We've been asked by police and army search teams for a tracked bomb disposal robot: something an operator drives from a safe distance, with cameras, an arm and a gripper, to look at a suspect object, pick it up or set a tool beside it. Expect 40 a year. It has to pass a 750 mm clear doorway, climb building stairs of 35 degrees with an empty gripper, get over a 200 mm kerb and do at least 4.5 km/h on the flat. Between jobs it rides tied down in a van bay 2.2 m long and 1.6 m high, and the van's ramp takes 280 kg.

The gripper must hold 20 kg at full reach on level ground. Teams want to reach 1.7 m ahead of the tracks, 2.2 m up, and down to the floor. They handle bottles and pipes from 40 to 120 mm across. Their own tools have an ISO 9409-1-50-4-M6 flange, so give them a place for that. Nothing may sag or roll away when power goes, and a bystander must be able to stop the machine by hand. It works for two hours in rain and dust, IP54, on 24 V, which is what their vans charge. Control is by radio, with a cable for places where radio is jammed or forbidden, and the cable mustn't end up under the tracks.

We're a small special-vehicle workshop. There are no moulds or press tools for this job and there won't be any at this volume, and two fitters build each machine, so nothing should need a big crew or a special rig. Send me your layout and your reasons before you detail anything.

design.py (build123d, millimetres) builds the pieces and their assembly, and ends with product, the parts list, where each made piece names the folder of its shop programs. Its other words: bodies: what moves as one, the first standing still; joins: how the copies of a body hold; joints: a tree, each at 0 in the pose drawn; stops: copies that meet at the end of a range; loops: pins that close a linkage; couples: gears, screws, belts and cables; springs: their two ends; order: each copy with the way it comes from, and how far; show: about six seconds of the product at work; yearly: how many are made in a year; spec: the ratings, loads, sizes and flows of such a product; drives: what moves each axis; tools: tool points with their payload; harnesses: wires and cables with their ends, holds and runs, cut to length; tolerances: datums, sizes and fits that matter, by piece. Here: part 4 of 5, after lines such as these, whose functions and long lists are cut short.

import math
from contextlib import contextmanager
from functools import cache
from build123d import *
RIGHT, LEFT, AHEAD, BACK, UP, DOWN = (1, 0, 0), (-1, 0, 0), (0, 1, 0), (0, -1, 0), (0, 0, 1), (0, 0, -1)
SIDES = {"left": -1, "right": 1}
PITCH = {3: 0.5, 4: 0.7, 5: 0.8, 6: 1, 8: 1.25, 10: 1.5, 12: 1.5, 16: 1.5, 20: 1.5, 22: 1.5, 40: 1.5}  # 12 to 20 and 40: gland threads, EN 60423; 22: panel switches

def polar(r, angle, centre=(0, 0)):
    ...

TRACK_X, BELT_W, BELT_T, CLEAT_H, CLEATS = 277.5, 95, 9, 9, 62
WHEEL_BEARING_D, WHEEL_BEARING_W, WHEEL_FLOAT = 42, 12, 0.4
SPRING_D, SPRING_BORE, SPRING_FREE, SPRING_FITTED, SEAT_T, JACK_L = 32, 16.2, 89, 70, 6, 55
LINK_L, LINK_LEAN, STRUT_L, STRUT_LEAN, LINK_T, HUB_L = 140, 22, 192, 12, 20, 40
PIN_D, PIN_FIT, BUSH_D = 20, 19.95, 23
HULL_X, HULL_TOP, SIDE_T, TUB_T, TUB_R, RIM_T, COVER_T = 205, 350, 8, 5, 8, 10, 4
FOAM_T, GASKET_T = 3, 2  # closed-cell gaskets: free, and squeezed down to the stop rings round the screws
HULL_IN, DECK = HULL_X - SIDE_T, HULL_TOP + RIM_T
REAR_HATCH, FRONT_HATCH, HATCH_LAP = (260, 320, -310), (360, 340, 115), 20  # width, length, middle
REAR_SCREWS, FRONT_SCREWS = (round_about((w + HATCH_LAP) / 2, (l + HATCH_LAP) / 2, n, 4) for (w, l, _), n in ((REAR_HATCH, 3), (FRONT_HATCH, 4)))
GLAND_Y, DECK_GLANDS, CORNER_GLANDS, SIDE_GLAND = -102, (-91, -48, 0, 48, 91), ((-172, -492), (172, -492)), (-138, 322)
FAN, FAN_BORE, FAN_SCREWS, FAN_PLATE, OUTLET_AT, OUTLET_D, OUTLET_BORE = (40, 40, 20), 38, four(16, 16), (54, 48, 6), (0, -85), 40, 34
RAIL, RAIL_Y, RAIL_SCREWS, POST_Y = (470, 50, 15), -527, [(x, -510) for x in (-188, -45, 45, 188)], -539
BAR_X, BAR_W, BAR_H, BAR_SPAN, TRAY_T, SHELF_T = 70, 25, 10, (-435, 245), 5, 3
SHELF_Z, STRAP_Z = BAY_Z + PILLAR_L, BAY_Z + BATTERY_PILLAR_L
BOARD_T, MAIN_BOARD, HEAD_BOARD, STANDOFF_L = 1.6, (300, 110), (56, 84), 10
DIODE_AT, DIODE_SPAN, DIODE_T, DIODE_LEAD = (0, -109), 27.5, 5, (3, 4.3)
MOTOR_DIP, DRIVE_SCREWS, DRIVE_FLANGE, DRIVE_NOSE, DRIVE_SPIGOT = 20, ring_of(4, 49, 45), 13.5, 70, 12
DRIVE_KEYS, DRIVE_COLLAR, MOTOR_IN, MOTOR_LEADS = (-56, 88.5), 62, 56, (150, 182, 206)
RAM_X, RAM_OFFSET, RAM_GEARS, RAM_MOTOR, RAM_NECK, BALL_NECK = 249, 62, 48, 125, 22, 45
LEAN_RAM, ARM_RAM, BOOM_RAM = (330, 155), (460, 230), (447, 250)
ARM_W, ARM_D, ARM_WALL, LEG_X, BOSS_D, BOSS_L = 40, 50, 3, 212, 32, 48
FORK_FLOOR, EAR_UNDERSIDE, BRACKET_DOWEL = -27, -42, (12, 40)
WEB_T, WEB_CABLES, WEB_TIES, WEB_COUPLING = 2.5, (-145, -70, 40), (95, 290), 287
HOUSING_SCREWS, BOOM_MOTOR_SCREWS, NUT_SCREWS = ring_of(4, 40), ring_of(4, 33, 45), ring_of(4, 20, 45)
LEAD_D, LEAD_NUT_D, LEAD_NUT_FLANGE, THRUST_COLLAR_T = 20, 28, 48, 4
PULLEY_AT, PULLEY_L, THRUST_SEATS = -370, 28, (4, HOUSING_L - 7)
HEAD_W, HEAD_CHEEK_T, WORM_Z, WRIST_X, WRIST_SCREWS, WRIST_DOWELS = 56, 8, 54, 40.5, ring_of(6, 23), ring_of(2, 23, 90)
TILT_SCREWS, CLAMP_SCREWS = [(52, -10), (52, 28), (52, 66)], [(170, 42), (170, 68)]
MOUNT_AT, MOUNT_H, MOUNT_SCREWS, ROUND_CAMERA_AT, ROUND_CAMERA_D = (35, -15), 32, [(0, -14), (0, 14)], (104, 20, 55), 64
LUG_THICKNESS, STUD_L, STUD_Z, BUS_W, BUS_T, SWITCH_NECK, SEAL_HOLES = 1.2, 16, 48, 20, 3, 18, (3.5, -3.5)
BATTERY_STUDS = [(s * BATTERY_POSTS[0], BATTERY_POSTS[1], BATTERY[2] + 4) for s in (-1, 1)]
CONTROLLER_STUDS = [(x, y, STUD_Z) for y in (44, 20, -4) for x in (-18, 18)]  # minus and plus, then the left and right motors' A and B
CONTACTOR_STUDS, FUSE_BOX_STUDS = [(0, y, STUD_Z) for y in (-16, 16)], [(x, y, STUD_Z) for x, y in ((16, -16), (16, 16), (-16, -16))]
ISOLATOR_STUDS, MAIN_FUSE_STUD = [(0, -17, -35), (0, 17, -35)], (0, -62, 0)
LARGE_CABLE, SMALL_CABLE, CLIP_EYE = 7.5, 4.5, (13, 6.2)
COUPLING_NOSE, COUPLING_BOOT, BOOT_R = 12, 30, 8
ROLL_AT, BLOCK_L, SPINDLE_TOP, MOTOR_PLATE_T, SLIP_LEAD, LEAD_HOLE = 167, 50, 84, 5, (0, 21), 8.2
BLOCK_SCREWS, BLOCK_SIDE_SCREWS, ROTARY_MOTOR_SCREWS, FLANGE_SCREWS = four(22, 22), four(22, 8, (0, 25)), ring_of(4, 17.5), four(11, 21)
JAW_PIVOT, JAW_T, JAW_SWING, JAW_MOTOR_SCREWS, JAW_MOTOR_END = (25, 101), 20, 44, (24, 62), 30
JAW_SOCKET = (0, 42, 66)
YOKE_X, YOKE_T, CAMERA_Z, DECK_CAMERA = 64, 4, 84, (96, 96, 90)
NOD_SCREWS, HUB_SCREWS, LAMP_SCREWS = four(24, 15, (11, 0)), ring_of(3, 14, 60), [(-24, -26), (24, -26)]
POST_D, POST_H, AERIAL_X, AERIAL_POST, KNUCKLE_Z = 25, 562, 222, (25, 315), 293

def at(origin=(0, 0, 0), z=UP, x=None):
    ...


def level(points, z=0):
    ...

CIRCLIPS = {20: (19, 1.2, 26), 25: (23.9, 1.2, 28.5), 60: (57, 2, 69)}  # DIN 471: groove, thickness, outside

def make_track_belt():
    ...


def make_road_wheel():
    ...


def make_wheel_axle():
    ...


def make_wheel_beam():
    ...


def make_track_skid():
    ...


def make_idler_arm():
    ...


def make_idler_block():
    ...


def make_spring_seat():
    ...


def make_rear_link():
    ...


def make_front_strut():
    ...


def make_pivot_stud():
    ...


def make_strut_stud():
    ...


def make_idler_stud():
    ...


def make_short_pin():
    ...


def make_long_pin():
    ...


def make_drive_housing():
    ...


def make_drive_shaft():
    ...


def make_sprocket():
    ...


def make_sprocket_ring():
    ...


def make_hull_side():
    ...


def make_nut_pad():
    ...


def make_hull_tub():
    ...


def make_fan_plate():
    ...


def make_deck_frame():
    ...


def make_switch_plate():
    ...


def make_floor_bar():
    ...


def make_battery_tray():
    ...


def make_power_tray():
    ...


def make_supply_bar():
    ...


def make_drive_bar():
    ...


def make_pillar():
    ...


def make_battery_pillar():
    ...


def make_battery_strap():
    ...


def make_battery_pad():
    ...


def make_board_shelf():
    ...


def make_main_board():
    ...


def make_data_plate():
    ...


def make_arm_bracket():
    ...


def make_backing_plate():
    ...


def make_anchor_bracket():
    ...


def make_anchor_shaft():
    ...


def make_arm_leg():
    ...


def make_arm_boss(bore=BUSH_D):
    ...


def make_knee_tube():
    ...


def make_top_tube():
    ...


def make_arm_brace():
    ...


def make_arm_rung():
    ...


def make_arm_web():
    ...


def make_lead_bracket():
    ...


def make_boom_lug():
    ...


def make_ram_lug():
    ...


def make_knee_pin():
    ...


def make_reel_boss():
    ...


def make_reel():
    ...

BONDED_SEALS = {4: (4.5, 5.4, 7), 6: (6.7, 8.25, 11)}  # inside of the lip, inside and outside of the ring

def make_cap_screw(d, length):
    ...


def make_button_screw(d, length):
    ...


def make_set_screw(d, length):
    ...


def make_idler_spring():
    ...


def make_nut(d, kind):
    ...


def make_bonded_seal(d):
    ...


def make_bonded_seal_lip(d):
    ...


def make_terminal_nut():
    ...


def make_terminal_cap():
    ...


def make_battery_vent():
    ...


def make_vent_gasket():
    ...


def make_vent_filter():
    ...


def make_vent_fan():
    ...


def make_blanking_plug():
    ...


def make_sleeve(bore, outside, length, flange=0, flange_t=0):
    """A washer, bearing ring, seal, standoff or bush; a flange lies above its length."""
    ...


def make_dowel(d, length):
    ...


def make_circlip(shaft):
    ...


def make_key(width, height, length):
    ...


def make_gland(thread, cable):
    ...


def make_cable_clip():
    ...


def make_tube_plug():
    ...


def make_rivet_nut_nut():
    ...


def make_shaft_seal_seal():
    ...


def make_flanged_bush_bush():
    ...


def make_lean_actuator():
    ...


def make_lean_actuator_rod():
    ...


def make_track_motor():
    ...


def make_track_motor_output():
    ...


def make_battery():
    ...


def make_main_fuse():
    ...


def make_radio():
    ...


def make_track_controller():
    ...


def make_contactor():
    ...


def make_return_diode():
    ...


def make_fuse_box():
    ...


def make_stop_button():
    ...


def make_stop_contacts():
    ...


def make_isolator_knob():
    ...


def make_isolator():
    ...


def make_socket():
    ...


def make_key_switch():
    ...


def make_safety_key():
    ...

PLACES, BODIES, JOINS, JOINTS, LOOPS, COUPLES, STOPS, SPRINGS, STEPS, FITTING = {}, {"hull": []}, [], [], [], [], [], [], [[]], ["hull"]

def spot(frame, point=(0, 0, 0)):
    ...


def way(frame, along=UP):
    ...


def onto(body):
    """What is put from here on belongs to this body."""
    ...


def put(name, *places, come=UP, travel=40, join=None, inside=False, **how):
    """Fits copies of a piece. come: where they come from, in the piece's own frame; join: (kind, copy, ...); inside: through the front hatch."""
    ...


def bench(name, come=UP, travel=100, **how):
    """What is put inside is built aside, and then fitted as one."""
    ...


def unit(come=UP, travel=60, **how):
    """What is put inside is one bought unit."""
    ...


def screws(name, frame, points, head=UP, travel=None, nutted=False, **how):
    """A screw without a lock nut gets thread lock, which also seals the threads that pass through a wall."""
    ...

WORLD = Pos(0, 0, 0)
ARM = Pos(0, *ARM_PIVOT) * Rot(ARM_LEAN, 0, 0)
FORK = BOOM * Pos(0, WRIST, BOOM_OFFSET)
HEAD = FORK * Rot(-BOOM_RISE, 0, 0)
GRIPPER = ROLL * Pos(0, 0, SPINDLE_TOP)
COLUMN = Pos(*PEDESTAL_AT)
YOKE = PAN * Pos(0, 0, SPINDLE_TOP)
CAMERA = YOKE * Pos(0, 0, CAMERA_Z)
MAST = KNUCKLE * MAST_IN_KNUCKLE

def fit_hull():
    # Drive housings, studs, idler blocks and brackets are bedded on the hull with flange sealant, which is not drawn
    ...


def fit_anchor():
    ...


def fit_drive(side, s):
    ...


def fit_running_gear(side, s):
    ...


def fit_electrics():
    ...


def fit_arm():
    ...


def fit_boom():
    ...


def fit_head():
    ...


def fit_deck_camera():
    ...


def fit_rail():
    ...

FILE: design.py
def fit_covers():
    onto("hull")
    for end, (_, length, y), points in (("Rear", REAR_HATCH, REAR_SCREWS), ("Front", FRONT_HATCH, FRONT_SCREWS)):
        lift, how = [[0, 0, 45]], {"travel": 30}
        if end == "Rear":  # it is swung in under the anchor shaft
            edge = {"at": [0, y + length / 2 + HATCH_LAP, DECK + GASKET_T], "axis": list(LEFT), "angle": 33}
            lift, how = [[0, 0, 130], [20, 0, 0], [0, 0, 20]], {"turn": edge, "path": [[0, *polar(113, 180 - edge["angle"])], [600, 0, 0]]}
        with bench(f"{end.lower()} cover", **how):  # gasket and stop rings stay on the cover
            bond = ("glue", put(f"{end} cover", Pos(0, y, DECK + GASKET_T)))
            put(f"{end} gasket", Pos(0, y, DECK + GASKET_T - FOAM_T), come=DOWN, join=bond)
            put("Large gasket stop", *[Pos(u, y + v, DECK) for u, v in points], come=DOWN, travel=10, join=bond)
            if end == "Front":
                outlet = Pos(0, y, DECK + GASKET_T) * Pos(*OUTLET_AT)
                with unit():
                    put("Mushroom vent", outlet * Pos(0, 0, COVER_T))
                    put("Outlet filter", outlet * Pos(0, 0, COVER_T))
                put("Mushroom vent nut", outlet * at(z=DOWN))
        screws("Cap screw M5x14", Pos(0, y, DECK), level(points, GASKET_T + COVER_T), path=lift)


def fit_robot():
    fit_hull()
    for side, s in SIDES.items():
        fit_drive(side, s)
    fit_electrics()
    fit_anchor()
    for side, s in SIDES.items():
        fit_running_gear(side, s)
    fit_arm()
    fit_boom()
    fit_head()
    fit_deck_camera()
    fit_rail()
    fit_covers()


fit_robot()


# ---------------------------------------------------------------- Wiring
# BAT   21 to 29 V from two 12 V batteries in series, through a 200 A fuse on the plus post and the isolator, in 35 mm2;
#       160 A on a climb, 200 A for seconds. The fused charging socket lies across the batteries; by its three small pins
#       the charger runs the hull's fan, and it charges only while it counts the fan's pulses.
# DRIVE from the contactor, by a copper bar: the track controller, which also works the brakes and reads the encoders.
#       With the contactor open, what the motors give back reaches the batteries through the return diode.
# VM    60 A, from the same bar through a self-resetting breaker: the main board. Its six 45 V bridges (lean, arm and boom actuators,
#       boom motor) each have a 15 A fuse and a 12 A limit, and report their current; camera pan and tilt share 3 A.
# VM_HEAD 7.5 A from VM, on two trunk cores each way: the head board's bridges (tilt, roll, grip), 5.6 A at their limits.
# TOOL  1.2 to 1.8 A from VM, through the key switch, a limiting resistor, the fire relay and the arm relay, which shorts the pair at rest:
#       the socket on the head. The arm relay needs both the radio's own ARM_LINE and the processor, which reads every stage back.
# +24V  5 A, ahead of the contactor through a self-resetting breaker: the main board's 5 V converter. Radio, track controller, stop loop,
#       head, deck camera with lamp, and rear camera each have a fuse on the main board, and the head's cameras one each on the head board.
# The stop button's first contact drops a self-holding relay, and with it the contactor, the controller's ENABLE and the brakes' supply; its second
# cuts the brakes' supply by itself. The cameras stay on. Pulling it out starts nothing: the console must reset the relay, which precharges DRIVE.
# The head's cameras return on VIDEO_GND and their two coaxial screens, which carry no motor current.
# Each motor's lead also brings its potentiometer or encoder back to the board that drives it.

POWER_CHANNELS = dict(zip(("LEAN_L", "ARM_L", "BOOM", "EXTEND", "ARM_R", "LEAN_R"), (-122, *[x for x in DECK_GLANDS if x], 122)))
MAIN_PLUGS = {"J7": ("front", 0), "J8": ("left", 28), "J9": ("rear", -50), "J10": ("rear", -10), "J11": ("right", -24), "J12": ("rear", -26), "J13": ("rear", 10), "J14": ("rear", 34)}
INLET_X, INLET_Y, INLET_H, TOOL_PLUG_Y = 23, 47, 4, -27
COLOURS = ("red", "black", "orange", "blue", "white", "green", "yellow", "grey", "brown", "violet", "pink", "red-white", "black-white", "blue-white")


def motor_lead(name):
    return f"{name}_MB", "SENSOR_5V", f"{name}_POS", "GND", f"{name}_MA"


def camera_lead(view, ground="GND"):
    return f"{view}_24V", ground, f"VIDEO_{view}"


TOOL_LEAD, KEY_LEAD = ("TOOL_A", "TOOL_B"), ("TOOL_FEED", "TOOL_KEYED")
BOX_CAMERA_LEAD, ROUND_CAMERA_LEAD = (*camera_lead("BOX", "VIDEO_GND"), "ZOOM_A", "ZOOM_B"), camera_lead("ROUND", "VIDEO_GND")
TRUNK_CORES = [  # net on the main board, net on the head board, mm2, amps; the two video cores and their screens are 75 ohm coaxial
    ("VM_HEAD", "VM", 0.5, 2.8), ("VM_HEAD", "VM", 0.5, 2.8), ("HEAD_24V", "+24V", 0.25, 0.6), ("TOOL_A", "TOOL_A", 0.25, 0.02), ("RS485_A", "RS485_A", 0.14, 0.02),
    ("VIDEO_BOX", "VIDEO_BOX", 0.08, 0.02), ("VIDEO_ROUND", "VIDEO_ROUND", 0.08, 0.02),
    ("GND", "GND", 0.5, 2.8), ("GND", "GND", 0.5, 2.8), ("GND", "VIDEO_GND", 0.25, 0.5), ("TOOL_B", "TOOL_B", 0.25, 0.02), ("RS485_B", "RS485_B", 0.14, 0.02),
    ("GND", "VIDEO_GND", 0.14, 0.02), ("GND", "VIDEO_GND", 0.14, 0.02)]
DECK_CAMERA_LEAD = (*motor_lead("NOD"), *camera_lead("DECK"))
STOP_LEAD = ("AUX", "LOOP_24V", "LOOP", "BRAKE_FEED", "BRAKE_LOOP", "HELD", "COIL_LOW")
RADIO_LEAD = ("RADIO_24V", "GND", "RADIO_RX", "RADIO_TX", "VIDEO", "GND", "ARM_LINE")
TRACK_LEAD = ("TRACK_24V", "GND", "RS485_A", "RS485_B", "ENABLE", "BRAKE_24V")
HARNESSES, ON_TRAY, IN_HULL, IN_HEAD = [], "@power tray", "Flag-1", "Head gasket-1"  # the last pieces before shelf, covers and lid go on


def place_of(copy):
    name, number = copy.rsplit("-", 1)
    return PLACES[name][int(number) - 1]


def plug(board, ref):
    return {"board": f"{board} board-1", "ref": ref}


def end(copy, point, out, by="lead", row=None):
    """Where wires end on a bought unit, in its own frame."""
    frame = place_of(copy)
    return {"on": copy, "by": by, "at": spot(frame, point), "out": way(frame, out), **({"row": way(frame, row)} if row else {})}


def gland(size, number):
    copy = f"{size} gland-{number}"
    return {"by": copy, "at": spot(place_of(copy), (0, 0, 17)), "along": way(place_of(copy))}


def clip(number):
    copy = f"Cable clip-{number}"
    return {"by": copy, "at": spot(place_of(copy), (CLIP_EYE[0], 0, CLIP_EYE[1])), "along": way(place_of(copy), AHEAD)}


def tie(copy, frame, point, along=UP):
    return {"tie": copy, "at": spot(frame, point), "along": way(frame, along)}


def cable(name, kind, nets, amps, *route, after=IN_HULL):
    """One cable from end to end, over holds, free lengths and points. Motor and brake cores carry the amps."""
    (title, d, *heavy), stops = kind, [stop for stop in route if isinstance(stop, dict)]
    names = ["a", *[f"hold {k}" for k in range(1, len(stops) - 1)], "b"]
    if len(stops) > 2:  # it is threaded through its gland before its plug goes on
        for stop in (stops[0], stops[-1]):
            stop |= {} if stop.get("by") == "lead" else {"fitted_in_place": True, "keyed": "coding pin and label"}
    cores = []
    for k, net in enumerate(nets):
        loaded = net.endswith(("_MA", "_MB")) or "BRAKE" in net
        cores.append([net, str(k + 1), str(k + 1), " ".join([COLOURS[k], *heavy * loaded]), amps if loaded else min(amps, 0.6) if net.endswith(("24V", "GND")) else 0.02])
    HARNESSES.append({"name": name, "after": after, "ends": {"a": stops[0], "b": stops[-1]}, "holds": dict(zip(names[1:-1], stops[1:-1])),
                      "runs": [[names[stops.index(stop)] if isinstance(stop, dict) else stop for stop in route]],
                      "cables": [{"kind": title, "d": d, "from": "a", "to": "b", **({"cores": cores} if cores else {})}]})


def trunk(name, side, *route, after=IN_HULL):
    """The hull's (side 0) or the head's (1) part of the trunk; the coiled lead lies between them."""
    cable(name, ("14-core hybrid robot cable, twisted pairs", LARGE_CABLE), (), 0, *route, after=after)
    HARNESSES[-1]["cables"][0]["cores"] = [[core[side], str(k + 1), str(k + 1), f"{COLOURS[k]} {core[2]} mm2", core[3]] for k, core in enumerate(TRUNK_CORES)]


def heavy_lead(name, net, size, amps, *route, after=IN_HULL, **how):
    """One silicone wire between two studs."""
    stops = [stop for stop in route if isinstance(stop, dict)]
    names = ["a", *[f"hold {k}" for k in range(1, len(stops) - 1)], "b"]
    HARNESSES.append({"name": name, "after": after, "ends": {"a": stops[0], "b": stops[-1]}, "holds": dict(zip(names[1:-1], stops[1:-1])),
                      "runs": [{"via": [names[stops.index(stop)] if isinstance(stop, dict) else stop for stop in route], **how}], "wires": [[net, "a.1", "b.1", f"{size} silicone", amps]]})


def lug(copy, stud, out, above=0, axis=UP):
    return end(copy, Vector(stud) + Vector(axis) * above, Vector(out).normalized(), "ring M8", axis)


RAM_CABLE, RAM_PLUG = ("5x0.34 robot cable", LARGE_CABLE, "1.5 mm2"), "M12 power 5"
MOTOR_CABLE, CAMERA_CABLE = ("5x0.22 flex cable", SMALL_CABLE), ("3x0.22 flex cable", SMALL_CABLE)


def wire_power():
    minus, plus = BATTERY_STUDS
    left, right = (tie(f"Battery strap-{k}", WORLD, (s * (BAR_X + 22), -28, STRAP_Z + 2), BACK) for k, s in ((1, -1), (2, 1)))
    heavy_lead("Battery link", "BAT_MID", "35 mm2 red", 160, lug("Battery-1", plus, BACK), 104, [0, 155, 343], lug("Battery-2", minus, BACK))
    heavy_lead("Power", "BAT_FUSED", "35 mm2 red", 160, lug("Main fuse-1", MAIN_FUSE_STUD, BACK), 170, right, 96, [105, -72, 322], lug("Isolator-1", ISOLATOR_STUDS[1], LEFT, axis=DOWN), cover="sleeve")
    heavy_lead("Supply", "BAT", "35 mm2 red", 160, lug("Isolator-1", ISOLATOR_STUDS[0], LEFT, axis=DOWN), 175, [98, -114, 246], lug("Contactor-1", CONTACTOR_STUDS[1], RIGHT, BUS_T))
    heavy_lead("Return", "GND", "35 mm2 black", 160, lug("Battery-1", minus, BACK), 235, left, 265, [-88, -75, 295], [-55, -120, 230], lug("Track controller-1", CONTROLLER_STUDS[0], (-1, 3, 0)))
    inlets = [plug("Main", ref) | {"by": "ring M5", "at": spot(place_of("Main board-1"), (s * INLET_X, INLET_Y, BOARD_T + INLET_H)), "out": list(AHEAD)} for ref, s in (("J16", -1), ("J17", 1))]
    heavy_lead("Motor rail", "VM", "10 mm2 red", 60, lug("Fuse box-1", FUSE_BOX_STUDS[2], (3, -4, 0)), 180, [-42, -160, 240], [-25, -160, 300], inlets[0])
    heavy_lead("Motor rail return", "GND", "10 mm2 black", 60, lug("Track controller-1", CONTROLLER_STUDS[0], (3, 4, 0), LUG_THICKNESS), 185, [12, -165, 230], [22, -160, 300], inlets[1])
    HARNESSES.append({  # the fuse in the red lead, next to the post, is not drawn
        "name": "Charging", "after": IN_HULL,
        "ends": {"socket": end("Charging socket-1", (0, 0, -14), DOWN), "plus": lug("Battery-2", plus, AHEAD, LUG_THICKNESS), "minus": lug("Battery-1", minus, AHEAD, LUG_THICKNESS),
                 "fan": end("Vent fan-1", (FAN[0] / 2, 0, FAN[2] / 2), RIGHT, "JST PH 3", AHEAD)},
        "holds": {"fork": {"at": [0, 310, 325], "along": list(BACK)}},
        "runs": [{"via": ["socket", 105, "fork"], "cover": "sleeve"}, ["fork", 185, [70, 268, 325], "plus"], ["fork", 185, [-70, 268, 325], "minus"], {"via": ["fork", 165, [0, 290, 285], [-5, 340, 252], "fan"], "cover": "twisted"}],
        "wires": [["BAT_PLUS", "socket.1", "plus.1", "2.5 mm2 red", 12], ["GND", "socket.2", "minus.1", "2.5 mm2 black", 12],
                  *[[f"FAN_{net}", f"socket.{k + 2}", f"fan.{k}", f"AWG24 {colour}", 0.1] for k, (net, colour) in enumerate((("24V", "red"), ("0V", "black"), ("PULSES", "yellow")), 1)]]})
    HARNESSES.append({
        "name": "Stop circuit", "after": IN_HULL,
        "ends": {"board": plug("Main", "J11"), "fuse": end("Fuse box-1", (-20, 14, STUD_Z - 6), UP, "spade 6.3"), "coil": end("Contactor-1", (26, 0, 30), RIGHT),
                 "stop": end("Stop contacts-1", (0, 0, -36), DOWN, "ferrule", AHEAD)},
        "holds": {"fork": {"at": [130, -150, 215], "along": list(AHEAD)}, "second fork": {"at": [-30, -70, 215], "along": list(LEFT)}},
        "runs": [{"via": ["board", 205, [182, -262, 305], [172, -205, 265], "fork"], "cover": "sleeve"}, ["fork", 110, [115, -125, 165], "coil"], {"via": ["fork", 225, [90, -75, 210], "second fork"], "cover": "sleeve"},
                 ["second fork", 80, [-68, -90, 210], "fuse"], ["second fork", 190, [-135, -95, 240], "stop"]],
        "wires": [[net, f"board.{k}", *wire] for k, (net, wire) in enumerate(zip(STOP_LEAD, (
            ("fuse.1", "AWG20 red", 2.8), ("stop.1", "AWG22 yellow", 0.35), ("stop.2", "AWG22 orange", 0.35), ("stop.3", "AWG22 brown", 1.6), ("stop.4", "AWG22 violet", 1.6),
            ("coil.1", "AWG22 white", 0.3), ("coil.2", "AWG22 blue", 0.3))), 1)]})


def wire_hull():
    for k, (side, s) in enumerate(SIDES.items(), 1):
        motor, track, mark, rise = f"Track motor-{k}", f"TRACK_{side[0].upper()}", side[0].upper(), 65 * (s < 0)
        *power, sense = (end(motor, (x, 0, -MOTOR_IN - 50), DOWN) for x in MOTOR_LEADS[::-1])
        for pole, colour, lead, length, stud in zip("AB", COLOURS, power, (74, 79), CONTROLLER_STUDS[1 + k::2]):
            heavy_lead(f"Track motor {pole}, {side}", f"{track}_M{pole}", f"16 mm2 {colour}", 80, lead, length, lug("Track controller-1", stud, (s, 0, 0)), after=ON_TRAY)
        cable(f"Track brake and encoder, {side}", ("6x0.34 flex cable", 5.5), [f"{track}_{net}" for net in ("BRAKE", "BRAKE_LOW", "5V", "0V", "A", "B")], 0.8,
              sense, 95, [s * 45, -284, 220], end("Track controller-1", (s * 28, -32, STUD_Z), UP, "Micro-Fit 2x3", RIGHT), after=ON_TRAY)
        cable(f"Lean actuator, {side}", RAM_CABLE, motor_lead(f"LEAN_{mark}"), 9,
              plug("Main", f"J{(1, 6)[k - 1]}"), 135, [s * 140, -145, 322], gland("Large", 5 + k), 230, [s * 268, -90, 322], [s * 262, -20, 290],
              end(f"Lean actuator-{k}", (RAM_OFFSET, 0, RAM_NECK + RAM_GEARS + RAM_MOTOR + 8), UP, RAM_PLUG))
        cable(f"Arm actuator, {side}", RAM_CABLE, motor_lead(f"ARM_{mark}"), 9,
              plug("Main", f"J{(2, 5)[k - 1]}"), 120, gland("Large", (1, 5)[k - 1]), (490, 335)[k - 1], [s * (95 - rise), -125, 470 + rise], [s * 130, -210, 510 + rise],
              end(f"Arm actuator-{k}", (RAM_OFFSET, 0, RAM_NECK - 8), DOWN, RAM_PLUG) | {"exit": [-s, 0, 0]})
    cable("Track controller bus", ("6x0.34 flex cable, twisted pairs", 5.5), TRACK_LEAD, 1.6,
          plug("Main", "J14"), 190, [30, -345, 295], [3, -305, 230], end("Track controller-1", (0, -46, STUD_Z), UP, "Micro-Fit 2x4", RIGHT), after=ON_TRAY)
    cable("Key switch", ("2x0.25 flex cable", 3.5), KEY_LEAD, 0.02, plug("Main", "J10"), 315, [-20, -440, 305], [-110, -493, 307], end("Key switch-1", (10, 0, -15), RIGHT))
    cable("Radio", ("7x0.25 flex cable, twisted pairs", 5.5), RADIO_LEAD, 0.5, plug("Main", "J13"), 190, [6, -365, 290], end("Radio-1", (0, 0, 44), UP, "Micro-Fit 2x5", RIGHT))
    cable("Control line", ("4x0.25 flex cable, twisted pairs", SMALL_CABLE), ("LINE_A", "LINE_B", "LINE_VIDEO", "LINE_RETURN"), 0.1,
          end("Tether socket-1", (0, 0, -14), DOWN), 190, [-22, -410, 260], end("Radio-1", (-35, 0, 44), UP, "Micro-Fit 2x2", RIGHT))
    cable("Rear camera", CAMERA_CABLE, camera_lead("REAR"), 0.1, plug("Main", "J12"), 340, [-40, -440, 322], [-100, -488, 318], [-150, -492, 322], gland("Small", 1),
          165, [-185, -520, 450], end("Rear camera-1", (-33, 0, 18), LEFT))
    beside_post = (AERIAL_X - AERIAL_POST[0] / 2 - 2.6, POST_Y + 6)
    cable("Aerial", ("coax", SMALL_CABLE), (), 0, end("Radio-1", (36, 0, 44), UP, "SMA"), 330, [50, -420, 275], [95, -486, 315], [150, -492, 322], gland("Small", 2),
          145, tie("Aerial post-1", WORLD, (*beside_post, 500)), 80, tie("Aerial post-1", WORLD, (*beside_post, 580)), 455, spot(MAST, (0, 0, -20)), spot(MAST, (0, 0, 20)),
          end("Aerial-1", (0, 0, -9), DOWN))


def wire_arm():
    front = ARM_D / 2 + WEB_T + 4

    def to_the_web(ref, number, length=735):
        x, u = DECK_GLANDS[number - 1], WEB_CABLES[number - 2]
        return plug("Main", ref), 122, gland("Large", number), length, [x, -70, 520], [x, 60, 540], [(x + u) / 2, 220, 410], [u, 340, 450], tie("Arm web-1", ARM, (u, front, WEB_TIES[0]))

    def up_the_web(ref, number):
        return *to_the_web(ref, number), 195, tie("Arm web-1", ARM, (WEB_CABLES[number - 2], front, WEB_TIES[1]))

    low, high = (end(f"Lead coupling-{k}", (0, 0, COUPLING_NOSE), UP, "M17 14") for k in (1, 2))
    cable("Boom actuator", RAM_CABLE, motor_lead("BOOM"), 9, *up_the_web("J3", 2), 355, spot(ARM, (-190, 70, 390)), spot(ARM, (-200, 160, 400)),
          end("Boom actuator-1", (-RAM_OFFSET, 0, BALL_NECK + RAM_GEARS + RAM_MOTOR + 8), UP, RAM_PLUG))
    cable("Boom motor", RAM_CABLE, motor_lead("EXTEND"), 7, *up_the_web("J4", 4), 260, spot(ARM, (25, 70, 440)), clip(1),
          335, spot(ARM, (50, -130, 490)), spot(ARM, (100, -175, 570)), end("Boom motor-1", (0, 52, 205), AHEAD, RAM_PLUG))
    trunk("Trunk", 0, *to_the_web("J7", 3, 700), 104, low)
    trunk("Head lead", 1, high, 410, spot(FORK, (-105, 15, -50)), spot(HEAD, (-180, 70, 20)), spot(HEAD, (-150, 80, 100)), gland("Large", 8), 34, plug("Head", "J1"), after=IN_HEAD)


def wire_head():
    def lead(name, kind, nets, amps, ref, number, *route):
        cable(name, kind, nets, amps, plug("Head", ref), 39.5 + 4.5 * (number > 4), gland("Small", number), *route, after=IN_HEAD)

    lead("Roll motor", MOTOR_CABLE, motor_lead("ROLL"), 1.2, "J2", 3, 190, spot(HEAD, (-105, 125, 60)), spot(HEAD, (-75, 110, 5)), end("Rotary motor-1", (21, 0, -55), RIGHT))
    lead("Box camera", ("5x0.22 flex cable, twisted pairs", SMALL_CABLE), BOX_CAMERA_LEAD, 0.3, "J3", 4, 125, spot(HEAD, (100, 85, 105)), end("Box camera-1", (54, -8, -25), AHEAD))
    lead("Wrist slip ring", MOTOR_CABLE, motor_lead("GRIP"), 0.8, "J4", 5, 160, spot(HEAD, (-42, 238, 75)), spot(HEAD, (-60, 235, 25)), end("Slip ring-1", (27, 0, 12), RIGHT))
    lead("Tilt motor", ("5x0.34 flex cable", SMALL_CABLE), motor_lead("TILT"), 2.8, "J5", 6, 115, spot(HEAD, (0, 232, 76)), end("Tilt motor-1", (0, 178, WORM_Z), AHEAD))
    lead("Round camera", CAMERA_CABLE, ROUND_CAMERA_LEAD, 0.3, "J6", 7, 145, spot(HEAD, (50, 240, 115)), spot(HEAD, (92, 228, 122)),
         end("Round camera-1", (0, -ROUND_CAMERA_D / 2 - 4, 195), BACK))
    HARNESSES.append({
        "name": "Tool socket", "after": IN_HEAD, "ends": {"board": plug("Head", "J8"), "socket": end("Tool socket-1", (0, 0, -6), DOWN)}, "runs": [["board", 26, "socket"]],
        "wires": [[net, f"board.{k + 1}", f"socket.{k + 1}", f"AWG26 {COLOURS[k]} silicone", 0.02] for k, net in enumerate(TOOL_LEAD)]})
    HARNESSES.append({  # the rotor's own leads are drawn through the spindle's flange as it goes in, and get their plug outside
        "name": "Jaw actuator", "after": "Jaw actuator-1",
        "ends": {"ring": end("Slip ring rotor-1", (*SLIP_LEAD, 25), UP), "motor": end("Jaw actuator-1", JAW_SOCKET, AHEAD, "M8 5") | {"exit": way(GRIPPER, DOWN), "fitted_in_place": True}},
        "runs": [{"via": ["ring", 90, spot(GRIPPER, (0, 38, 21)), "motor"], "cover": "sleeve"}],
        "wires": [[net, f"ring.{k + 1}", f"motor.{k + 1}", f"AWG26 {COLOURS[k]} PTFE", 0.8] for k, net in enumerate(motor_lead("GRIP"))]})


def wire_deck_camera():
    ahead, behind = ({"by": "Cable seal-1", "at": spot(place_of("Cable seal-1"), (0, y, RIM_T / 2)), "along": list(UP)} for y in SEAL_HOLES)
    cable("Pan motor", MOTOR_CABLE, motor_lead("PAN"), 1.2, plug("Main", "J8"), 145, [-186, -250, 328], [-180, -290, 326], ahead, 90, spot(COLUMN, (38, 3, 20)),
          end("Rotary motor-2", (21, 0, -55), RIGHT))
    cable("Pan slip ring", ("8x0.14 flex cable", SMALL_CABLE), DECK_CAMERA_LEAD, 0.8, plug("Main", "J9"), 215, [-70, -360, 325], [-130, -345, 318], [-170, -325, 318], behind, 212,
          spot(COLUMN, (38, -12, 60)), spot(COLUMN, (43, -8, 140)), end("Slip ring-2", (27, 0, 12), RIGHT))
    far = [f"motor.{k}" for k in range(1, 6)] + [f"camera.{k}" for k in range(1, 4)]
    HARNESSES.append({
        "name": "Yoke", "after": IN_HULL,
        "ends": {"ring": end("Slip ring rotor-2", (0, -SLIP_LEAD[1], 25), UP), "motor": end("Nod motor-1", (12, 24, -13), AHEAD, "M8 5") | {"exit": list(DOWN), "fitted_in_place": True},
                 "camera": end("Deck camera-1", (14, -54, -8), BACK, "M8 3") | {"exit": list(RIGHT), "fitted_in_place": True}},
        "holds": {"fork": {"at": spot(YOKE, (0, -50, 14)), "along": list(BACK)}},
        "runs": [{"via": via, "cover": "sleeve"} for via in (["ring", 50, spot(YOKE, (0, -24, 9)), "fork"], ["fork", 150, spot(YOKE, (-45, -68, 20)), spot(YOKE, (-75, -45, 45)), "motor"],
                                                            ["fork", 170, spot(YOKE, (40, -75, 18)), spot(YOKE, (72, -70, 50)), "camera"])],
        "wires": [[net, f"ring.{k + 1}", far[k], f"AWG26 {COLOURS[k]} PTFE", 0.8] for k, net in enumerate(DECK_CAMERA_LEAD)]})
    cable("Lamp", ("2x0.25 white flex cable", SMALL_CABLE), camera_lead("DECK")[:2], 0.5, end("Deck camera-1", (-14, -54, 10), BACK), 220, spot(CAMERA, (-5, -88, -20)), spot(CAMERA, (30, -92, -25)), spot(CAMERA, (44, -70, 50)),
          end("Deck lamp-1", (42, -22, 36), BACK))


wire_power()
wire_hull()
wire_arm()
wire_head()
wire_deck_camera()


# ---------------------------------------------------------------- Parts list

GREEN, BLACK, CREAM = "#2f3d2b paint", "#1d1c21 paint", "#e4dfc2 paint"
MADE = {
    ("aluminium 5052-H32", GREEN): ["Hull tub", "Hull side", "Deck frame", "Rear cover", "Front cover", "Pedestal cap", "Switch plate", "Fan plate"],
    ("aluminium 5052-H32", BLACK): ["Gear case lid", "Wiper plate", "Head lid", "Camera yoke"],
    ("aluminium 5052-H32", "aluminium"): ["Battery tray", "Power tray", "Battery strap", "Board shelf", "Data plate"],
    ("aluminium 6061-T6", GREEN): ["Floor bar", "Nut pad", "Backing plate", "Idler arm", "Idler block", "Pedestal foot", "Pedestal", "Rear rail"],
    ("aluminium 6061-T6", "dark grey anodised aluminium"): ["Drive housing"],
    ("aluminium 6061-T6", BLACK): ["Wheel beam", "Rear link", "Arm bracket", "Cradle cheek", "Cradle ring", "Clamp ring", "Cradle boss", "Outer boom", "Boom flange", "Boom collar", "Screw housing",
                                   "Gear case", "Head cheek", "Head box", "Camera mount", "Camera clamp", "Bearing block", "Motor plate", "Camera hub", "Tool mount",
                                   "Aerial post", "Mast knuckle"],
    ("aluminium 6061-T6", "#58565a paint"): ["Road wheel", "Front strut"],
    ("aluminium 6061-T6", "#75795c paint"): ["Radome base"],
    ("aluminium 7075-T6", "#75795c paint"): ["Mast"],
    ("aluminium 6061-T6", "aluminium"): ["Pillar", "Battery pillar"],
    ("aluminium 7075-T6", "#3a3c38 paint"): ["Sprocket", "Sprocket ring", "Wrist fork", "Gripper body", "Jaw"],
    ("structural steel S355", BLACK): ["Arm leg", "Arm boss", "Knee tube", "Top tube", "Arm brace", "Arm rung", "Arm web", "Boom lug", "Ram lug", "Reel boss", "Anchor bracket",
                                       "Lead bracket", "Fairlead post", "Post foot", "Rear camera bracket"],
    ("structural steel S355", "zinc steel"): ["Clamp shoe"],
    ("structural steel S355", "#55535c paint"): ["Inner boom", "Nut plate"],  # a baked PTFE film
    ("alloy steel 42CrMo4", "zinc steel"): ["Drive shaft", "Pivot stud", "Strut stud", "Idler stud", "Short pin", "Long pin", "Horn pin", "Knee pin", "Wrist shaft"],  # from quenched and tempered bar
    ("alloy steel 42CrMo4", "#3b3942 paint"): ["Anchor shaft", "Boom pin"],
    ("stainless steel 303", "stainless steel"): ["Wheel axle", "Spindle", "Horn collar", "Screw spacer", "Spring seat"],
    ("stainless steel 304", "stainless steel"): ["Pad shim"],
    ("copper", "#b0201c paint"): ["Supply bar", "Drive bar"],
    ("acetal (POM)", "black plastic"): ["Slide pad"],
    ("HDPE", "black plastic"): ["Track skid"],  # wear strip sheet of ultra-high molecular weight, PE 1000
    ("PA12", "black plastic"): ["Fairlead eye"],
    ("PA12", "#4a2f2c plastic"): ["Reel"],
    ("PA12", CREAM): ["Radome"],
    ("rubber EPDM", "black rubber"): ["Boom wiper", "Boom bung", "Jaw pad"],
    ("foam", "black foam"): ["Rear gasket", "Front gasket", "Gear case gasket", "Head gasket", "Battery pad"],  # closed-cell EPDM
    ("fabric", "#e8eaea fabric"): ["Flag"],
    ("FR4", "green"): ["Main board", "Head board"],
}


def tapped(points, d, depth, along=UP, male=False):
    return [{"male": male, "d": d, "pitch": PITCH[d], "from": list(p), "to": list(Vector(p) + Vector(along) * depth)} for p in points]


def sold(bought, *parts):
    """The entries of one bought unit; a part is (name, material, finish, grams) and perhaps its threads."""
    return {name: {"bought": bought, "material": material, "finish": finish, "grams": grams, **({"threads": threads[0]} if threads else {})} for name, material, finish, grams, *threads in parts}

def parts_list():
    pieces = {name: {"folder": name.lower().replace(" ", "_"), "material": material, "finish": finish} for (material, finish), names in MADE.items() for name in names}
    standards = {"Cap screw": "ISO4762", "Button screw": "ISO7380", "Hub screw": "ISO7380", "Set screw": "ISO4026", "Lock nut": "ISO10511", "Thin nut": "ISO4035", "Plain nut": "ISO4032", "Bearing": "BEARING"}
    for name in PLACES.keys() - pieces.keys():
        for kind, standard in standards.items():
            if name.startswith(kind):
                pieces[name] = {"bought": f"{standard} {name[len(kind):].split()[0].rstrip(',')}"} | ({} if kind == "Bearing" else {"finish": "black zinc flake"})
    pieces["Jack screw"] = {"bought": f"ISO4026 M10x{JACK_L}", "finish": "black zinc flake"}
    pieces |= {name: {"bought": bought} for name, bought in (
        ("Jaw pivot", "ISO2338 8x32"), ("Camera trunnion", "ISO2338 8x20"), ("Idler stop pin", "ISO2338 10x50"), ("Spring guide", "ISO2338 16x26"),
        ("Fairlead pin", "ISO2338 4x35"), ("Bracket dowel", "ISO2338 {}x{}".format(*BRACKET_DOWEL)), ("Anchor dowel", "ISO2338 10x18"), ("Motor washer", "ISO7089 M5"), ("Standoff", "STANDOFF M3x10"))}
    for shaft, (_, t, _) in CIRCLIPS.items():
        pieces[f"Circlip {shaft}"] = {"bought": f"shaft circlip DIN 471 {shaft} x {t}", "material": "stainless spring steel 301", "finish": "stainless steel", "flexible": True}
    for size in ("8x7x28", "8x7x45", "4x4x18"):
        pieces[f"Key {size}"] = {"bought": f"parallel key DIN 6885 A {size}", "material": "steel C45", "finish": "steel"}
    neck, collar = tapped([(0, 0, 0)], 22, SWITCH_NECK, DOWN, True), tapped([(0, 0, RIM_T)], 22, RIM_T + 6, DOWN)
    ram = "electric linear actuator 24 V, 6000 N, 11 mm/s, 9 A, closed {}, stroke {}, self-locking, overload clutch, end switches, potentiometer, suppressed, M12 power socket, IP66"
    lean_ram, arm_ram, boom_ram = (ram.format(*sizes) for sizes in (LEAN_RAM, ARM_RAM, BOOM_RAM))
    for entry in (
        sold("large washer ISO 7093 M10", ("Hub washer", "stainless steel 304", "stainless steel", 12)),
        sold("wrapped composite bush 20 x 23 x 20", ("Pivot bush", "bronze with PTFE lining", "bronze", 15)),
        sold("wrapped composite bush 60 x 65 x 40", ("Link bush", "bronze with PTFE lining", "bronze", 150)),
        sold("angular contact ball bearing 7201 B 2RS, 12 x 32 x 10", ("Bearing 7201 outer", "bearing steel", "steel", 26), ("Bearing 7201 inner", "bearing steel", "steel", 11)),
        sold(f"die spring ISO 10243 heavy load, blackened, 32 x {SPRING_FREE}, compression, free length {SPRING_FREE}, 141 N/mm", ("Idler spring", "spring steel", "blackened steel", 230)),
        sold(f"endless rubber track {BELT_W} x 40 x {CLEATS}, with centre drive lugs, cured on a drum round wound aramid cords, 40 kN", ("Track belt", "rubber", "#3b3c3a rubber", 4350)),
        sold("deep groove ball bearing 6905 2RS, 25 x 42 x 9, static rating 4.5 kN", ("Bearing 6905 outer", "bearing steel", "steel", 29), ("Bearing 6905 inner", "bearing steel", "steel", 13)),
        sold(f"hardened and ground spacer ring 12 x 18 x {THRUST_COLLAR_T}", ("Thrust collar", "hardened steel", "steel", 4.4)),
        sold("tinned copper spacer 4.3 x 10 x 3", ("Diode spacer", "copper", "copper", 1.7)),
        sold("Schottky diode 100 V 100 A, PowerTab case", ("Return diode", "epoxy and copper", "black plastic", 5)),
        sold("hexagon blanking plug M16 x 1.5 with O-ring, IP68", ("Blanking plug", "brass", "brass", 19, tapped([(0, 0, 0)], 16, 6, DOWN, True))),
        sold("brushless fan 40 x 40 x 20, 24 V 2 W, 15 m3/h free, 70 Pa, with pulse output and a three-pin header", ("Vent fan", "PBT", "black plastic", 30)),
        sold("mushroom vent M40 x 1.5 with filter mat, sealing ring and lock nut, 7.5 cm2 free, IP54", ("Mushroom vent", "PA6", "black plastic", 32, tapped([(0, 0, 0)], OUTLET_D, 13, DOWN, True)),
             ("Mushroom vent nut", "PA6", "black plastic", 7, tapped([(0, 0, 0)], OUTLET_D, 7)), ("Outlet filter", "felt", "dark grey felt", 0.6)),
        sold("flanged plain bush 20 x 23 x 16.5, flange 30, plastic", ("Flanged bush", "filled pa6 with solid lubricant", "black plastic", 3.06)),
        sold("collar bearing 8 x 10 x 6.5, PTFE-lined bronze", ("Camera bush", "bronze", "bronze", 2)),
        sold("rotary shaft seal 30 x 47 x 7, type AS, nbr", ("Shaft seal", "rubber", "black rubber", 15.8)),
        sold("cable gland M16 x 1.5, IP68", ("Large gland", "PA6", "black plastic", 9, tapped([(0, 0, 0)], 16, 6, DOWN, True))),
        sold("cable gland M12 x 1.5, IP68", ("Small gland", "PA6", "black plastic", 5, tapped([(0, 0, 0)], 12, 6, DOWN, True))),
        sold("moulded loop clamp for 7.5 mm cable, M5", ("Cable clip", "PA6", "black plastic", 2)),
        sold("wave spring washer 13 x 24, free height 2, 15 N at 1 high", ("Wave washer", "stainless spring steel 301", "stainless steel", 1)),  # drawn flat at its fitted height
        sold("grooved pin ISO 8745 8 x 70", ("Winding peg", "stainless steel 303", "blackened steel", 27)),
        sold("centre-grooved pin ISO 8742 6 x 20", ("Cross pin", "stainless steel 303", "stainless steel", 4.4)),
        sold("hardened dowel pin 6 m6 x 16, steel, ISO 8734", ("Wrist dowel", "hardened steel", "steel", 3.5)),
        sold("blind rivet nut M5, flat head, sheet 0.5-3, steel", ("Rivet nut", "zinc steel", "zinc steel", 1.96, tapped([(0, 0, -6.5)], 5, 5.5, DOWN))),  # drawn before it is set
        sold("serrated flange nut M8, class 8, zinc plated, DIN 6923", ("Terminal nut", "steel, class 8", "zinc steel", 7.3, tapped([(0, 0, 0)], 8, 8))),
        sold("push-on insulating cap for an M8 terminal nut", ("Terminal cap", "rubber", "black rubber", 1.7)),
        sold("spacer ring 5.3 x 10 x 2", ("Large gasket stop", "stainless steel 303", "stainless steel", 0.9)),
        sold("spacer ring 4.2 x 6 x 2", ("Small gasket stop", "stainless steel 303", "stainless steel", 0.2)),
        *[sold(f"bonded seal M{d}, {bore} x {outside} x 1, stainless, nitrile", (f"Bonded seal M{d}", "stainless steel 304", "stainless steel", {4: 0.12, 6: 0.32}[d]), (f"Bonded seal lip M{d}", "rubber", "black rubber", 0.02))
          for d, (bore, _, outside) in BONDED_SEALS.items()],
        sold("nylon sleeve 5 x 8 x 12", ("Short lead bush", "PA6", "black plastic", 0.4)),
        sold("nylon sleeve 5 x 8 x 16", ("Long lead bush", "PA6", "black plastic", 0.6)),
        sold("louvred vent 76 x 48 with filter mat and gasket, 10 cm2 free, IP54", ("Battery vent", "PA6", "black plastic", 18), ("Vent filter", "felt", "dark grey felt", 1),
             ("Vent gasket", "rubber EPDM", "black rubber", 1)),
        sold("rubber ferrule for 16 mm tube, 46 long", ("Mast ferrule", "rubber", "black rubber", 8)),
        sold("coiled hybrid cable, polyurethane, 14 ways with two 75 ohm coaxial, 0.25 to 1.3 m, with M17 bulkhead couplings",
             ("Coiled lead", "polyurethane rubber and copper", "black rubber", 200), ("Lead coupling", "aluminium", BLACK, 35, tapped([(0, 0, 0)], 20, COUPLING_NOSE, UP, True))),
        sold("two-hole cable seal 19.5 x 10, for an 18 mm hole and 4.5 mm cables", ("Cable seal", "rubber", "black rubber", 3)),
        sold("wing screw with a long collar, M4 x 10", ("Wing screw", "stainless steel 304", BLACK, 25, tapped([(0, 0, 0)], 4, 10, DOWN, True))),
        sold("ribbed tube plug 50 x 40", ("Tube plug", "LDPE", "black plastic", 9)),
        sold("shoulder screw ISO 7379 12 x 45, M10", ("Reel screw", "stainless steel 304", "stainless steel", 62, tapped([(0, 0, 0)], 10, 16, DOWN, True))),
        sold("clamping lever M10 x 20, 78 long", ("Clamp lever", "steel", BLACK, 120, tapped([(0, 0, 0)], 10, 20, UP, True))),
        sold(lean_ram, ("Lean actuator", "aluminium", BLACK, 3700), ("Lean actuator rod", "stainless steel", "stainless steel", 750)),
        sold(arm_ram, ("Arm actuator", "aluminium", BLACK, 4100), ("Arm actuator rod", "stainless steel", "stainless steel", 950)),
        sold(boom_ram + ", ball eyes", ("Boom actuator", "aluminium", BLACK, 4100), ("Boom actuator rod", "stainless steel", "stainless steel", 950),
             ("Boom actuator ball", "stainless steel", "chrome", 90)),
        sold("bevel planetary gear motor 24 V 750 W, 160 rpm, 45 N m at its output, suppressed, with spring brake, encoder and 16 mm2 leads",
             ("Track motor", "aluminium and steel", BLACK, 12300, tapped(level(DRIVE_SCREWS), 8, 16, DOWN)), ("Track motor output", "steel", "steel", 500)),
        sold("planetary gear motor 24 V 150 W, 7:1, 450 rpm, 3 N m, suppressed, with overload clutch and multi-turn potentiometer, M12 power socket, IP66",
             ("Boom motor", "aluminium and steel", "#3c4650 paint", 3600, tapped(level(BOOM_MOTOR_SCREWS), 5, 10)),
             ("Boom motor shaft", "steel", "steel", 85, tapped([(0, 0, 0.5 - PULLEY_L)], 10, 10.5, DOWN, True))),
        sold(f"lead screw Tr {LEAD_D} x 4 with flanged bronze nut, self-locking, end machined",
             ("Lead screw", "steel", "steel", 1090, tapped([(0, 0, 0.5 - PULLEY_L)], 10, 10.5, DOWN, True)), ("Lead nut", "bronze", "bronze", 175)),
        sold("timing pulley HTD 5M, 30 teeth, 15 mm belt, bore 12, keyway", ("Pulley", "aluminium", "aluminium", 90)),
        sold("timing belt HTD 5M, 15 wide, endless, 360 long, 72 teeth", ("Timing belt", "rubber", "black rubber", 22)),
        sold("planetary and worm gear motor 24 V 50 W, 1800:1, 1.7 rpm, 120 N m, with no-back brake, hollow shaft behind a torque limiter that slips at 140 to 160 N m, potentiometer on that shaft, suppressed, IP66",
             ("Tilt motor", "aluminium and steel", BLACK, 2700, [t for s in (-1, 1) for t in tapped([(s * HEAD_W / 2, *p) for p in TILT_SCREWS], 6, 14, (-s, 0, 0))]),
             ("Tilt motor output", "steel", "steel", 400)),
        sold("planetary gear motor 42 mm, 24 V, 8 rpm, 15 N m, with no-back brake and analogue angle sensor, suppressed, IP66",
             ("Rotary motor", "steel", BLACK, 600, tapped(level(ROTARY_MOTOR_SCREWS), 4, 9, DOWN)), ("Rotary motor shaft", "steel", "steel", 30)),
        sold("through-bore slip ring, bore 28, 8 ways of 2 A, flying leads on both sides, IP65", ("Slip ring", "aluminium", BLACK, 90), ("Slip ring rotor", "PBT", "black plastic", 35)),
        sold("small linear actuator 24 V, 2000 N, 2 mm/s, 0.8 A, stroke 20, self-locking, end switches, potentiometer, suppressed, M8 socket, IP66",
             ("Jaw actuator", "aluminium", "aluminium", 270, tapped([(0, -12, z) for z in JAW_MOTOR_SCREWS], 4, 7, AHEAD)), ("Jaw actuator rod", "stainless steel", "stainless steel", 25)),
        sold("worm gear motor 24 V 4 rpm, 3.5 N m, 58 x 40, shaft 8 mm, potentiometer, suppressed, M8 socket, IP65", ("Nod motor", "zinc alloy", "#8d8f84 paint", 380), ("Nod motor shaft", "steel", "steel", 15)),
        sold("sealed lead-acid battery 12 V 70 Ah, AGM, group 24, two handles, M8 studs", ("Battery", "lead in an ABS case", "dark grey plastic", 23000, tapped(BATTERY_STUDS, 8, STUD_L, UP, True))),
        sold("battery post fuse 200 A, 58 V, in its holder, M8", ("Main fuse", "PA6 and copper", "black plastic", 60, tapped([MAIN_FUSE_STUD], 8, STUD_L, UP, True))),
        sold("video and data radio 24 V 12 W, with its own converter, a line input, and a contact that follows the console's arm switch and opens when the link is lost", ("Radio", "aluminium", "aluminium", 450)),
        sold("two-channel dc motor controller 24 V, 2 x 80 A, 2 x 100 A peak, enable input, brake outputs on a supply of their own, encoder inputs, RS-485", ("Track controller", "aluminium", "aluminium", 950, tapped(CONTROLLER_STUDS, 8, STUD_L, UP, True))),
        sold("sealed contactor 250 A, coil 24 V", ("Contactor", "PA6", "black plastic", 400, tapped(CONTACTOR_STUDS, 8, STUD_L, UP, True))),
        sold("fuse box, two ways, with self-resetting breakers of 60 A and 5 A, M8 studs", ("Fuse box", "PA6", "black plastic", 190, tapped(FUSE_BOX_STUDS, 8, STUD_L, UP, True))),
        sold("emergency stop button 22 mm, latching, two break contacts, IP66", ("Emergency stop button", "PA6", "#b0201c plastic", 35, neck), ("Stop contacts", "PA6", "black plastic", 30, collar)),
        sold("battery isolator switch 250 A, panel mounting, IP66", ("Isolator knob", "PA6", "#a89a48 plastic", 40, neck), ("Isolator", "PA6", "black plastic", 160, collar + tapped(ISOLATOR_STUDS, 8, STUD_L, DOWN, True))),
        sold("capped breakaway socket M20, 4 pins, lets go at 200 N, with leads", ("Tether socket", "aluminium", "#6d7264 paint", 35, tapped([(0, 0, 0)], 20, 14, DOWN, True))),
        sold("capped socket M12, 2 pins, with leads", ("Tool socket", "aluminium", "#6d7264 paint", 10, tapped([(0, 0, 0)], 12, 6, DOWN, True))),
        sold("key switch M20, 3 A, key free only when off, with leads and lanyard, IP65", ("Key switch", "zinc alloy", "chrome", 40, tapped([(0, 0, 0)], 20, 20, DOWN, True)), ("Safety key", "steel", "#6d7264 paint", 14)),
        sold("capped charging socket M20, 2 power and 3 signal pins, with eyelet leads and a 15 A fuse", ("Charging socket", "aluminium", "#6d7264 paint", 35, tapped([(0, 0, 0)], 20, 14, DOWN, True))),
        sold("sealed zoom camera with sun hood, zoom and focus by RS-485, 24 V 5 W", ("Box camera", "aluminium", BLACK, 900, tapped([(0, 0, z) for _, z in MOUNT_SCREWS], 6, 10, BACK)), ("Box camera lens", "glass", "clear", 15)),
        sold("sealed round camera with a 100 degree lens and ring lamp, 24 V 6 W", ("Round camera", "aluminium", "#8b9082 paint", 520), ("Round camera cap", "aluminium", CREAM, 70), ("Round camera lens", "glass", "clear", 15)),
        sold("sealed driving camera, 24 V 4 W, with M8 socket and lamp outlet", ("Deck camera lens", "glass", "clear", 12), ("Deck camera", "aluminium", CREAM, 750, tapped(level(LAMP_SCREWS, DECK_CAMERA[2] / 2), 5, 10, DOWN)
             + [t for s in (-1, 1) for t in tapped([(s * DECK_CAMERA[0] / 2, y, z) for z, y in HUB_SCREWS], 3, 7, (-s, 0, 0))])),
        sold("LED work lamp 24 V 10 W", ("Deck lamp", "aluminium", "#4c524c paint", 380), ("Deck lamp lens", "glass", "clear", 10)),
        sold("sealed reversing camera, 24 V 2 W", ("Rear camera", "aluminium", "aluminium", 160, tapped([(x, 0, 0) for x in (-14, 14)], 4, 8)), ("Rear camera lens", "glass", "clear", 5)),
        sold("stub aerial with M10 stud and coaxial lead", ("Aerial", "ABS", "black plastic", 70, tapped([(0, 0, 0)], 10, 9, DOWN, True))),
    ):
        pieces |= entry
    return {name: pieces[name] for name in PLACES}


def drive(name, case, output, rated, peak, speed):
    # Only the tracks have a spring brake; the other axes hold without power by a self-locking screw or worm or a no-back brake
    return {"joint": name, "by": [case, output], "rated": rated, "peak": peak, "speed": speed, "brake": True}


if __name__ == "__main__":
    assembly = Compound(children=[
        *[place * make_hull_tub() for place in PLACES["Hull tub"]],  # Hull tub
        *[place * make_floor_bar() for place in PLACES["Floor bar"]],  # Floor bar
        *[place * make_fan_plate() for place in PLACES["Fan plate"]],  # Fan plate
        *[place * make_hull_side() for place in PLACES["Hull side"]],  # Hull side
        *[place * make_nut_pad() for place in PLACES["Nut pad"]],  # Nut pad
        *[place * make_deck_frame() for place in PLACES["Deck frame"]],  # Deck frame
        *[place * make_switch_plate() for place in PLACES["Switch plate"]],  # Switch plate
        *[place * make_backing_plate() for place in PLACES["Backing plate"]],  # Backing plate
        *[place * make_bonded_seal(4) for place in PLACES["Bonded seal M4"]],  # Bonded seal M4
        *[place * make_bonded_seal_lip(4) for place in PLACES["Bonded seal lip M4"]],  # Bonded seal lip M4
        *[place * make_data_plate() for place in PLACES["Data plate"]],  # Data plate
        *[place * make_button_screw(4, 8) for place in PLACES["Button screw M4x8, thread lock"]],  # Button screw M4x8, thread lock
        *[place * make_socket() for place in PLACES["Tether socket"]],  # Tether socket
        *[place * make_key_switch() for place in PLACES["Key switch"]],  # Key switch
        *[place * make_safety_key() for place in PLACES["Safety key"]],  # Safety key
        *[place * make_socket() for place in PLACES["Charging socket"]],  # Charging socket
        *[place * make_blanking_plug() for place in PLACES["Blanking plug"]],  # Blanking plug
        *[place * make_battery_vent() for place in PLACES["Battery vent"]],  # Battery vent
        *[place * make_vent_filter() for place in PLACES["Vent filter"]],  # Vent filter
        *[place * make_vent_gasket() for place in PLACES["Vent gasket"]],  # Vent gasket
        *[place * make_vent_fan() for place in PLACES["Vent fan"]],  # Vent fan
        *[place * make_cap_screw(3, 25) for place in PLACES["Cap screw M3x25, thread lock"]],  # Cap screw M3x25, thread lock
        *[place * make_gland(16, LARGE_CABLE) for place in PLACES["Large gland"]],  # Large gland
        *[place * make_gland(12, SMALL_CABLE) for place in PLACES["Small gland"]],  # Small gland
        *[place * make_arm_bracket() for place in PLACES["Arm bracket"]],  # Arm bracket
        *[place * make_cap_screw(10, 50) for place in PLACES["Cap screw M10x50, thread lock"]],  # Cap screw M10x50, thread lock
        *[place * make_dowel(*BRACKET_DOWEL) for place in PLACES["Bracket dowel"]],  # Bracket dowel
        *[place * make_strut_stud() for place in PLACES["Strut stud"]],  # Strut stud
        *[place * make_sleeve(10.5, 30, 2.5) for place in PLACES["Hub washer"]],  # Hub washer
        *[place * make_button_screw(10, 20) for place in PLACES["Hub screw M10x20, thread lock"]],  # Hub screw M10x20, thread lock
        *[place * make_pivot_stud() for place in PLACES["Pivot stud"]],  # Pivot stud
        *[place * make_idler_stud() for place in PLACES["Idler stud"]],  # Idler stud
        *[place * make_drive_housing() for place in PLACES["Drive housing"]],  # Drive housing
        *[place * make_sleeve(32.1, 47, 12) for place in PLACES["Bearing 6005 outer"]],  # Bearing 6005 outer
        *[place * make_sleeve(25, 32, 12) for place in PLACES["Bearing 6005 inner"]],  # Bearing 6005 inner
        *[place * make_drive_shaft() for place in PLACES["Drive shaft"]],  # Drive shaft
        *[place * make_circlip(25) for place in PLACES["Circlip 25"]],  # Circlip 25
        *[place * make_shaft_seal_seal() for place in PLACES["Shaft seal"]],  # Shaft seal
        *[place * make_key(8, 7, 28) for place in PLACES["Key 8x7x28"]],  # Key 8x7x28
        *[place * make_track_motor() for place in PLACES["Track motor"]],  # Track motor
        *[place * make_track_motor_output() for place in PLACES["Track motor output"]],  # Track motor output
        *[place * make_cap_screw(8, 25) for place in PLACES["Cap screw M8x25, thread lock"]],  # Cap screw M8x25, thread lock
        *[place * make_power_tray() for place in PLACES["Power tray"]],  # Power tray
        *[place * make_radio() for place in PLACES["Radio"]],  # Radio
        *[place * make_track_controller() for place in PLACES["Track controller"]],  # Track controller
        *[place * make_contactor() for place in PLACES["Contactor"]],  # Contactor
        *[place * make_fuse_box() for place in PLACES["Fuse box"]],  # Fuse box
        *[place * make_supply_bar() for place in PLACES["Supply bar"]],  # Supply bar
        *[place * make_drive_bar() for place in PLACES["Drive bar"]],  # Drive bar
        *[place * make_return_diode() for place in PLACES["Return diode"]],  # Return diode
        *[place * make_sleeve(4.3, 10, DIODE_LEAD[0]) for place in PLACES["Diode spacer"]],  # Diode spacer
        *[place * make_cap_screw(4, 16) for place in PLACES["Cap screw M4x16"]],  # Cap screw M4x16
        *[place * make_nut(4, "lock") for place in PLACES["Lock nut M4"]],  # Lock nut M4
        *[place * make_terminal_nut() for place in PLACES["Terminal nut"]],  # Terminal nut
        *[place * make_terminal_cap() for place in PLACES["Terminal cap"]],  # Terminal cap
        *[place * make_battery_tray() for place in PLACES["Battery tray"]],  # Battery tray
        *[place * make_set_screw(6, 25) for place in PLACES["Set screw M6x25, thread lock"]],  # Set screw M6x25, thread lock
        *[place * make_pillar() for place in PLACES["Pillar"]],  # Pillar
        *[place * make_board_shelf() for place in PLACES["Board shelf"]],  # Board shelf
        *[place * make_sleeve(3, 4.2, STANDOFF_L) for place in PLACES["Standoff"]],  # Standoff
        *[place * make_main_board() for place in PLACES["Main board"]],  # Main board
        *[place * make_button_screw(3, 6) for place in PLACES["Button screw M3x6, thread lock"]],  # Button screw M3x6, thread lock
        *[place * make_button_screw(6, 16) for place in PLACES["Button screw M6x16, thread lock"]],  # Button screw M6x16, thread lock
        *[place * make_battery_pillar() for place in PLACES["Battery pillar"]],  # Battery pillar
        *[place * make_stop_button() for place in PLACES["Emergency stop button"]],  # Emergency stop button
        *[place * make_stop_contacts() for place in PLACES["Stop contacts"]],  # Stop contacts
        *[place * make_isolator_knob() for place in PLACES["Isolator knob"]],  # Isolator knob
        *[place * make_isolator() for place in PLACES["Isolator"]],  # Isolator
        *[place * make_battery() for place in PLACES["Battery"]],  # Battery
        *[place * make_battery_strap() for place in PLACES["Battery strap"]],  # Battery strap
        *[place * make_battery_pad() for place in PLACES["Battery pad"]],  # Battery pad
        *[place * make_main_fuse() for place in PLACES["Main fuse"]],  # Main fuse
        *[place * make_anchor_shaft() for place in PLACES["Anchor shaft"]],  # Anchor shaft
        *[place * make_anchor_bracket() for place in PLACES["Anchor bracket"]],  # Anchor bracket
        *[place * make_button_screw(8, 30) for place in PLACES["Button screw M8x30, thread lock"]],  # Button screw M8x30, thread lock
        *[place * make_dowel(10, 18) for place in PLACES["Anchor dowel"]],  # Anchor dowel
        *[place * make_idler_block() for place in PLACES["Idler block"]],  # Idler block
        *[place * make_cap_screw(8, 35) for place in PLACES["Cap screw M8x35, thread lock"]],  # Cap screw M8x35, thread lock
        *[place * make_idler_arm() for place in PLACES["Idler arm"]],  # Idler arm
        *[place * make_flanged_bush_bush() for place in PLACES["Flanged bush"]],  # Flanged bush
        *[place * make_dowel(10, 50) for place in PLACES["Idler stop pin"]],  # Idler stop pin
        *[place * make_dowel(16, 26) for place in PLACES["Spring guide"]],  # Spring guide
        *[place * make_sleeve(27.1, WHEEL_BEARING_D, WHEEL_BEARING_W) for place in PLACES["Bearing 6004 outer"]],  # Bearing 6004 outer
        *[place * make_sleeve(20, 27, WHEEL_BEARING_W) for place in PLACES["Bearing 6004 inner"]],  # Bearing 6004 inner
        *[place * make_wheel_axle() for place in PLACES["Wheel axle"]],  # Wheel axle
        *[place * make_road_wheel() for place in PLACES["Road wheel"]],  # Road wheel
        *[place * make_circlip(20) for place in PLACES["Circlip 20"]],  # Circlip 20
        *[place * make_idler_spring() for place in PLACES["Idler spring"]],  # Idler spring
        *[place * make_spring_seat() for place in PLACES["Spring seat"]],  # Spring seat
        *[place * make_nut(10, "thin") for place in PLACES["Thin nut M10"]],  # Thin nut M10
        *[place * make_set_screw(10, JACK_L) for place in PLACES["Jack screw"]],  # Jack screw
        *[place * make_rear_link() for place in PLACES["Rear link"]],  # Rear link
        *[place * make_sleeve(60, 65, HUB_L) for place in PLACES["Link bush"]],  # Link bush
        *[place * make_sleeve(PIN_D, BUSH_D, LINK_T) for place in PLACES["Pivot bush"]],  # Pivot bush
        *[place * make_circlip(60) for place in PLACES["Circlip 60"]],  # Circlip 60
        *[place * make_front_strut() for place in PLACES["Front strut"]],  # Front strut
        *[place * make_lean_actuator() for place in PLACES["Lean actuator"]],  # Lean actuator
        *[place * make_lean_actuator_rod() for place in PLACES["Lean actuator rod"]],  # Lean actuator rod
        *[place * make_wheel_beam() for place in PLACES["Wheel beam"]],  # Wheel beam
        *[place * make_track_skid() for place in PLACES["Track skid"]],  # Track skid
        *[place * make_long_pin() for place in PLACES["Long pin"]],  # Long pin
        *[place * make_short_pin() for place in PLACES["Short pin"]],  # Short pin
        *[place * make_sprocket() for place in PLACES["Sprocket"]],  # Sprocket
        *[place * make_sprocket_ring() for place in PLACES["Sprocket ring"]],  # Sprocket ring
        *[place * make_cap_screw(6, 20) for place in PLACES["Cap screw M6x20, thread lock"]],  # Cap screw M6x20, thread lock
        *[place * make_cap_screw(6, 60) for place in PLACES["Cap screw M6x60, thread lock"]],  # Cap screw M6x60, thread lock
        *[place * make_track_belt() for place in PLACES["Track belt"]],  # Track belt
        *[place * make_knee_tube() for place in PLACES["Knee tube"]],  # Knee tube
        *[place * make_arm_leg() for place in PLACES["Arm leg"]],  # Arm leg
        *[place * make_arm_boss() for place in PLACES["Arm boss"]],  # Arm boss
        *[place * make_arm_brace() for place in PLACES["Arm brace"]],  # Arm brace
        *[place * make_arm_rung() for place in PLACES["Arm rung"]],  # Arm rung
        *[place * make_top_tube() for place in PLACES["Top tube"]],  # Top tube
        *[place * make_boom_lug() for place in PLACES["Boom lug"]],  # Boom lug
        *[place * make_ram_lug() for place in PLACES["Ram lug"]],  # Ram lug
        *[place * make_arm_web() for place in PLACES["Arm web"]],  # Arm web
        *[place * make_reel_boss() for place in PLACES["Reel boss"]],  # Reel boss
        *[place * make_knee_pin() for place in PLACES["Knee pin"]],  # Knee pin
        *[place * make_tube_plug() for place in PLACES["Tube plug"]],  # Tube plug
        *[place * make_rivet_nut_nut() for place in PLACES["Rivet nut"]],  # Rivet nut
        *[place * make_cable_clip() for place in PLACES["Cable clip"]],  # Cable clip
        *[place * make_button_screw(5, 16) for place in PLACES["Button screw M5x16, thread lock"]],  # Button screw M5x16, thread lock
        *[place * make_lead_bracket() for place in PLACES["Lead bracket"]],  # Lead bracket
        *[place * make_cap_screw(8, 20) for place in PLACES["Cap screw M8x20"]],  # Cap screw M8x20
        *[place * make_nut(8, "lock") for place in PLACES["Lock nut M8"]],  # Lock nut M8
        *[place * make_sleeve(13, 24, 1) for place in PLACES["Wave washer"]],  # Wave washer
        *[place * make_reel() for place in PLACES["Reel"]],  # Reel
        *[place * make_dowel(8, 70) for place in PLACES["Winding peg"]],  # Winding peg
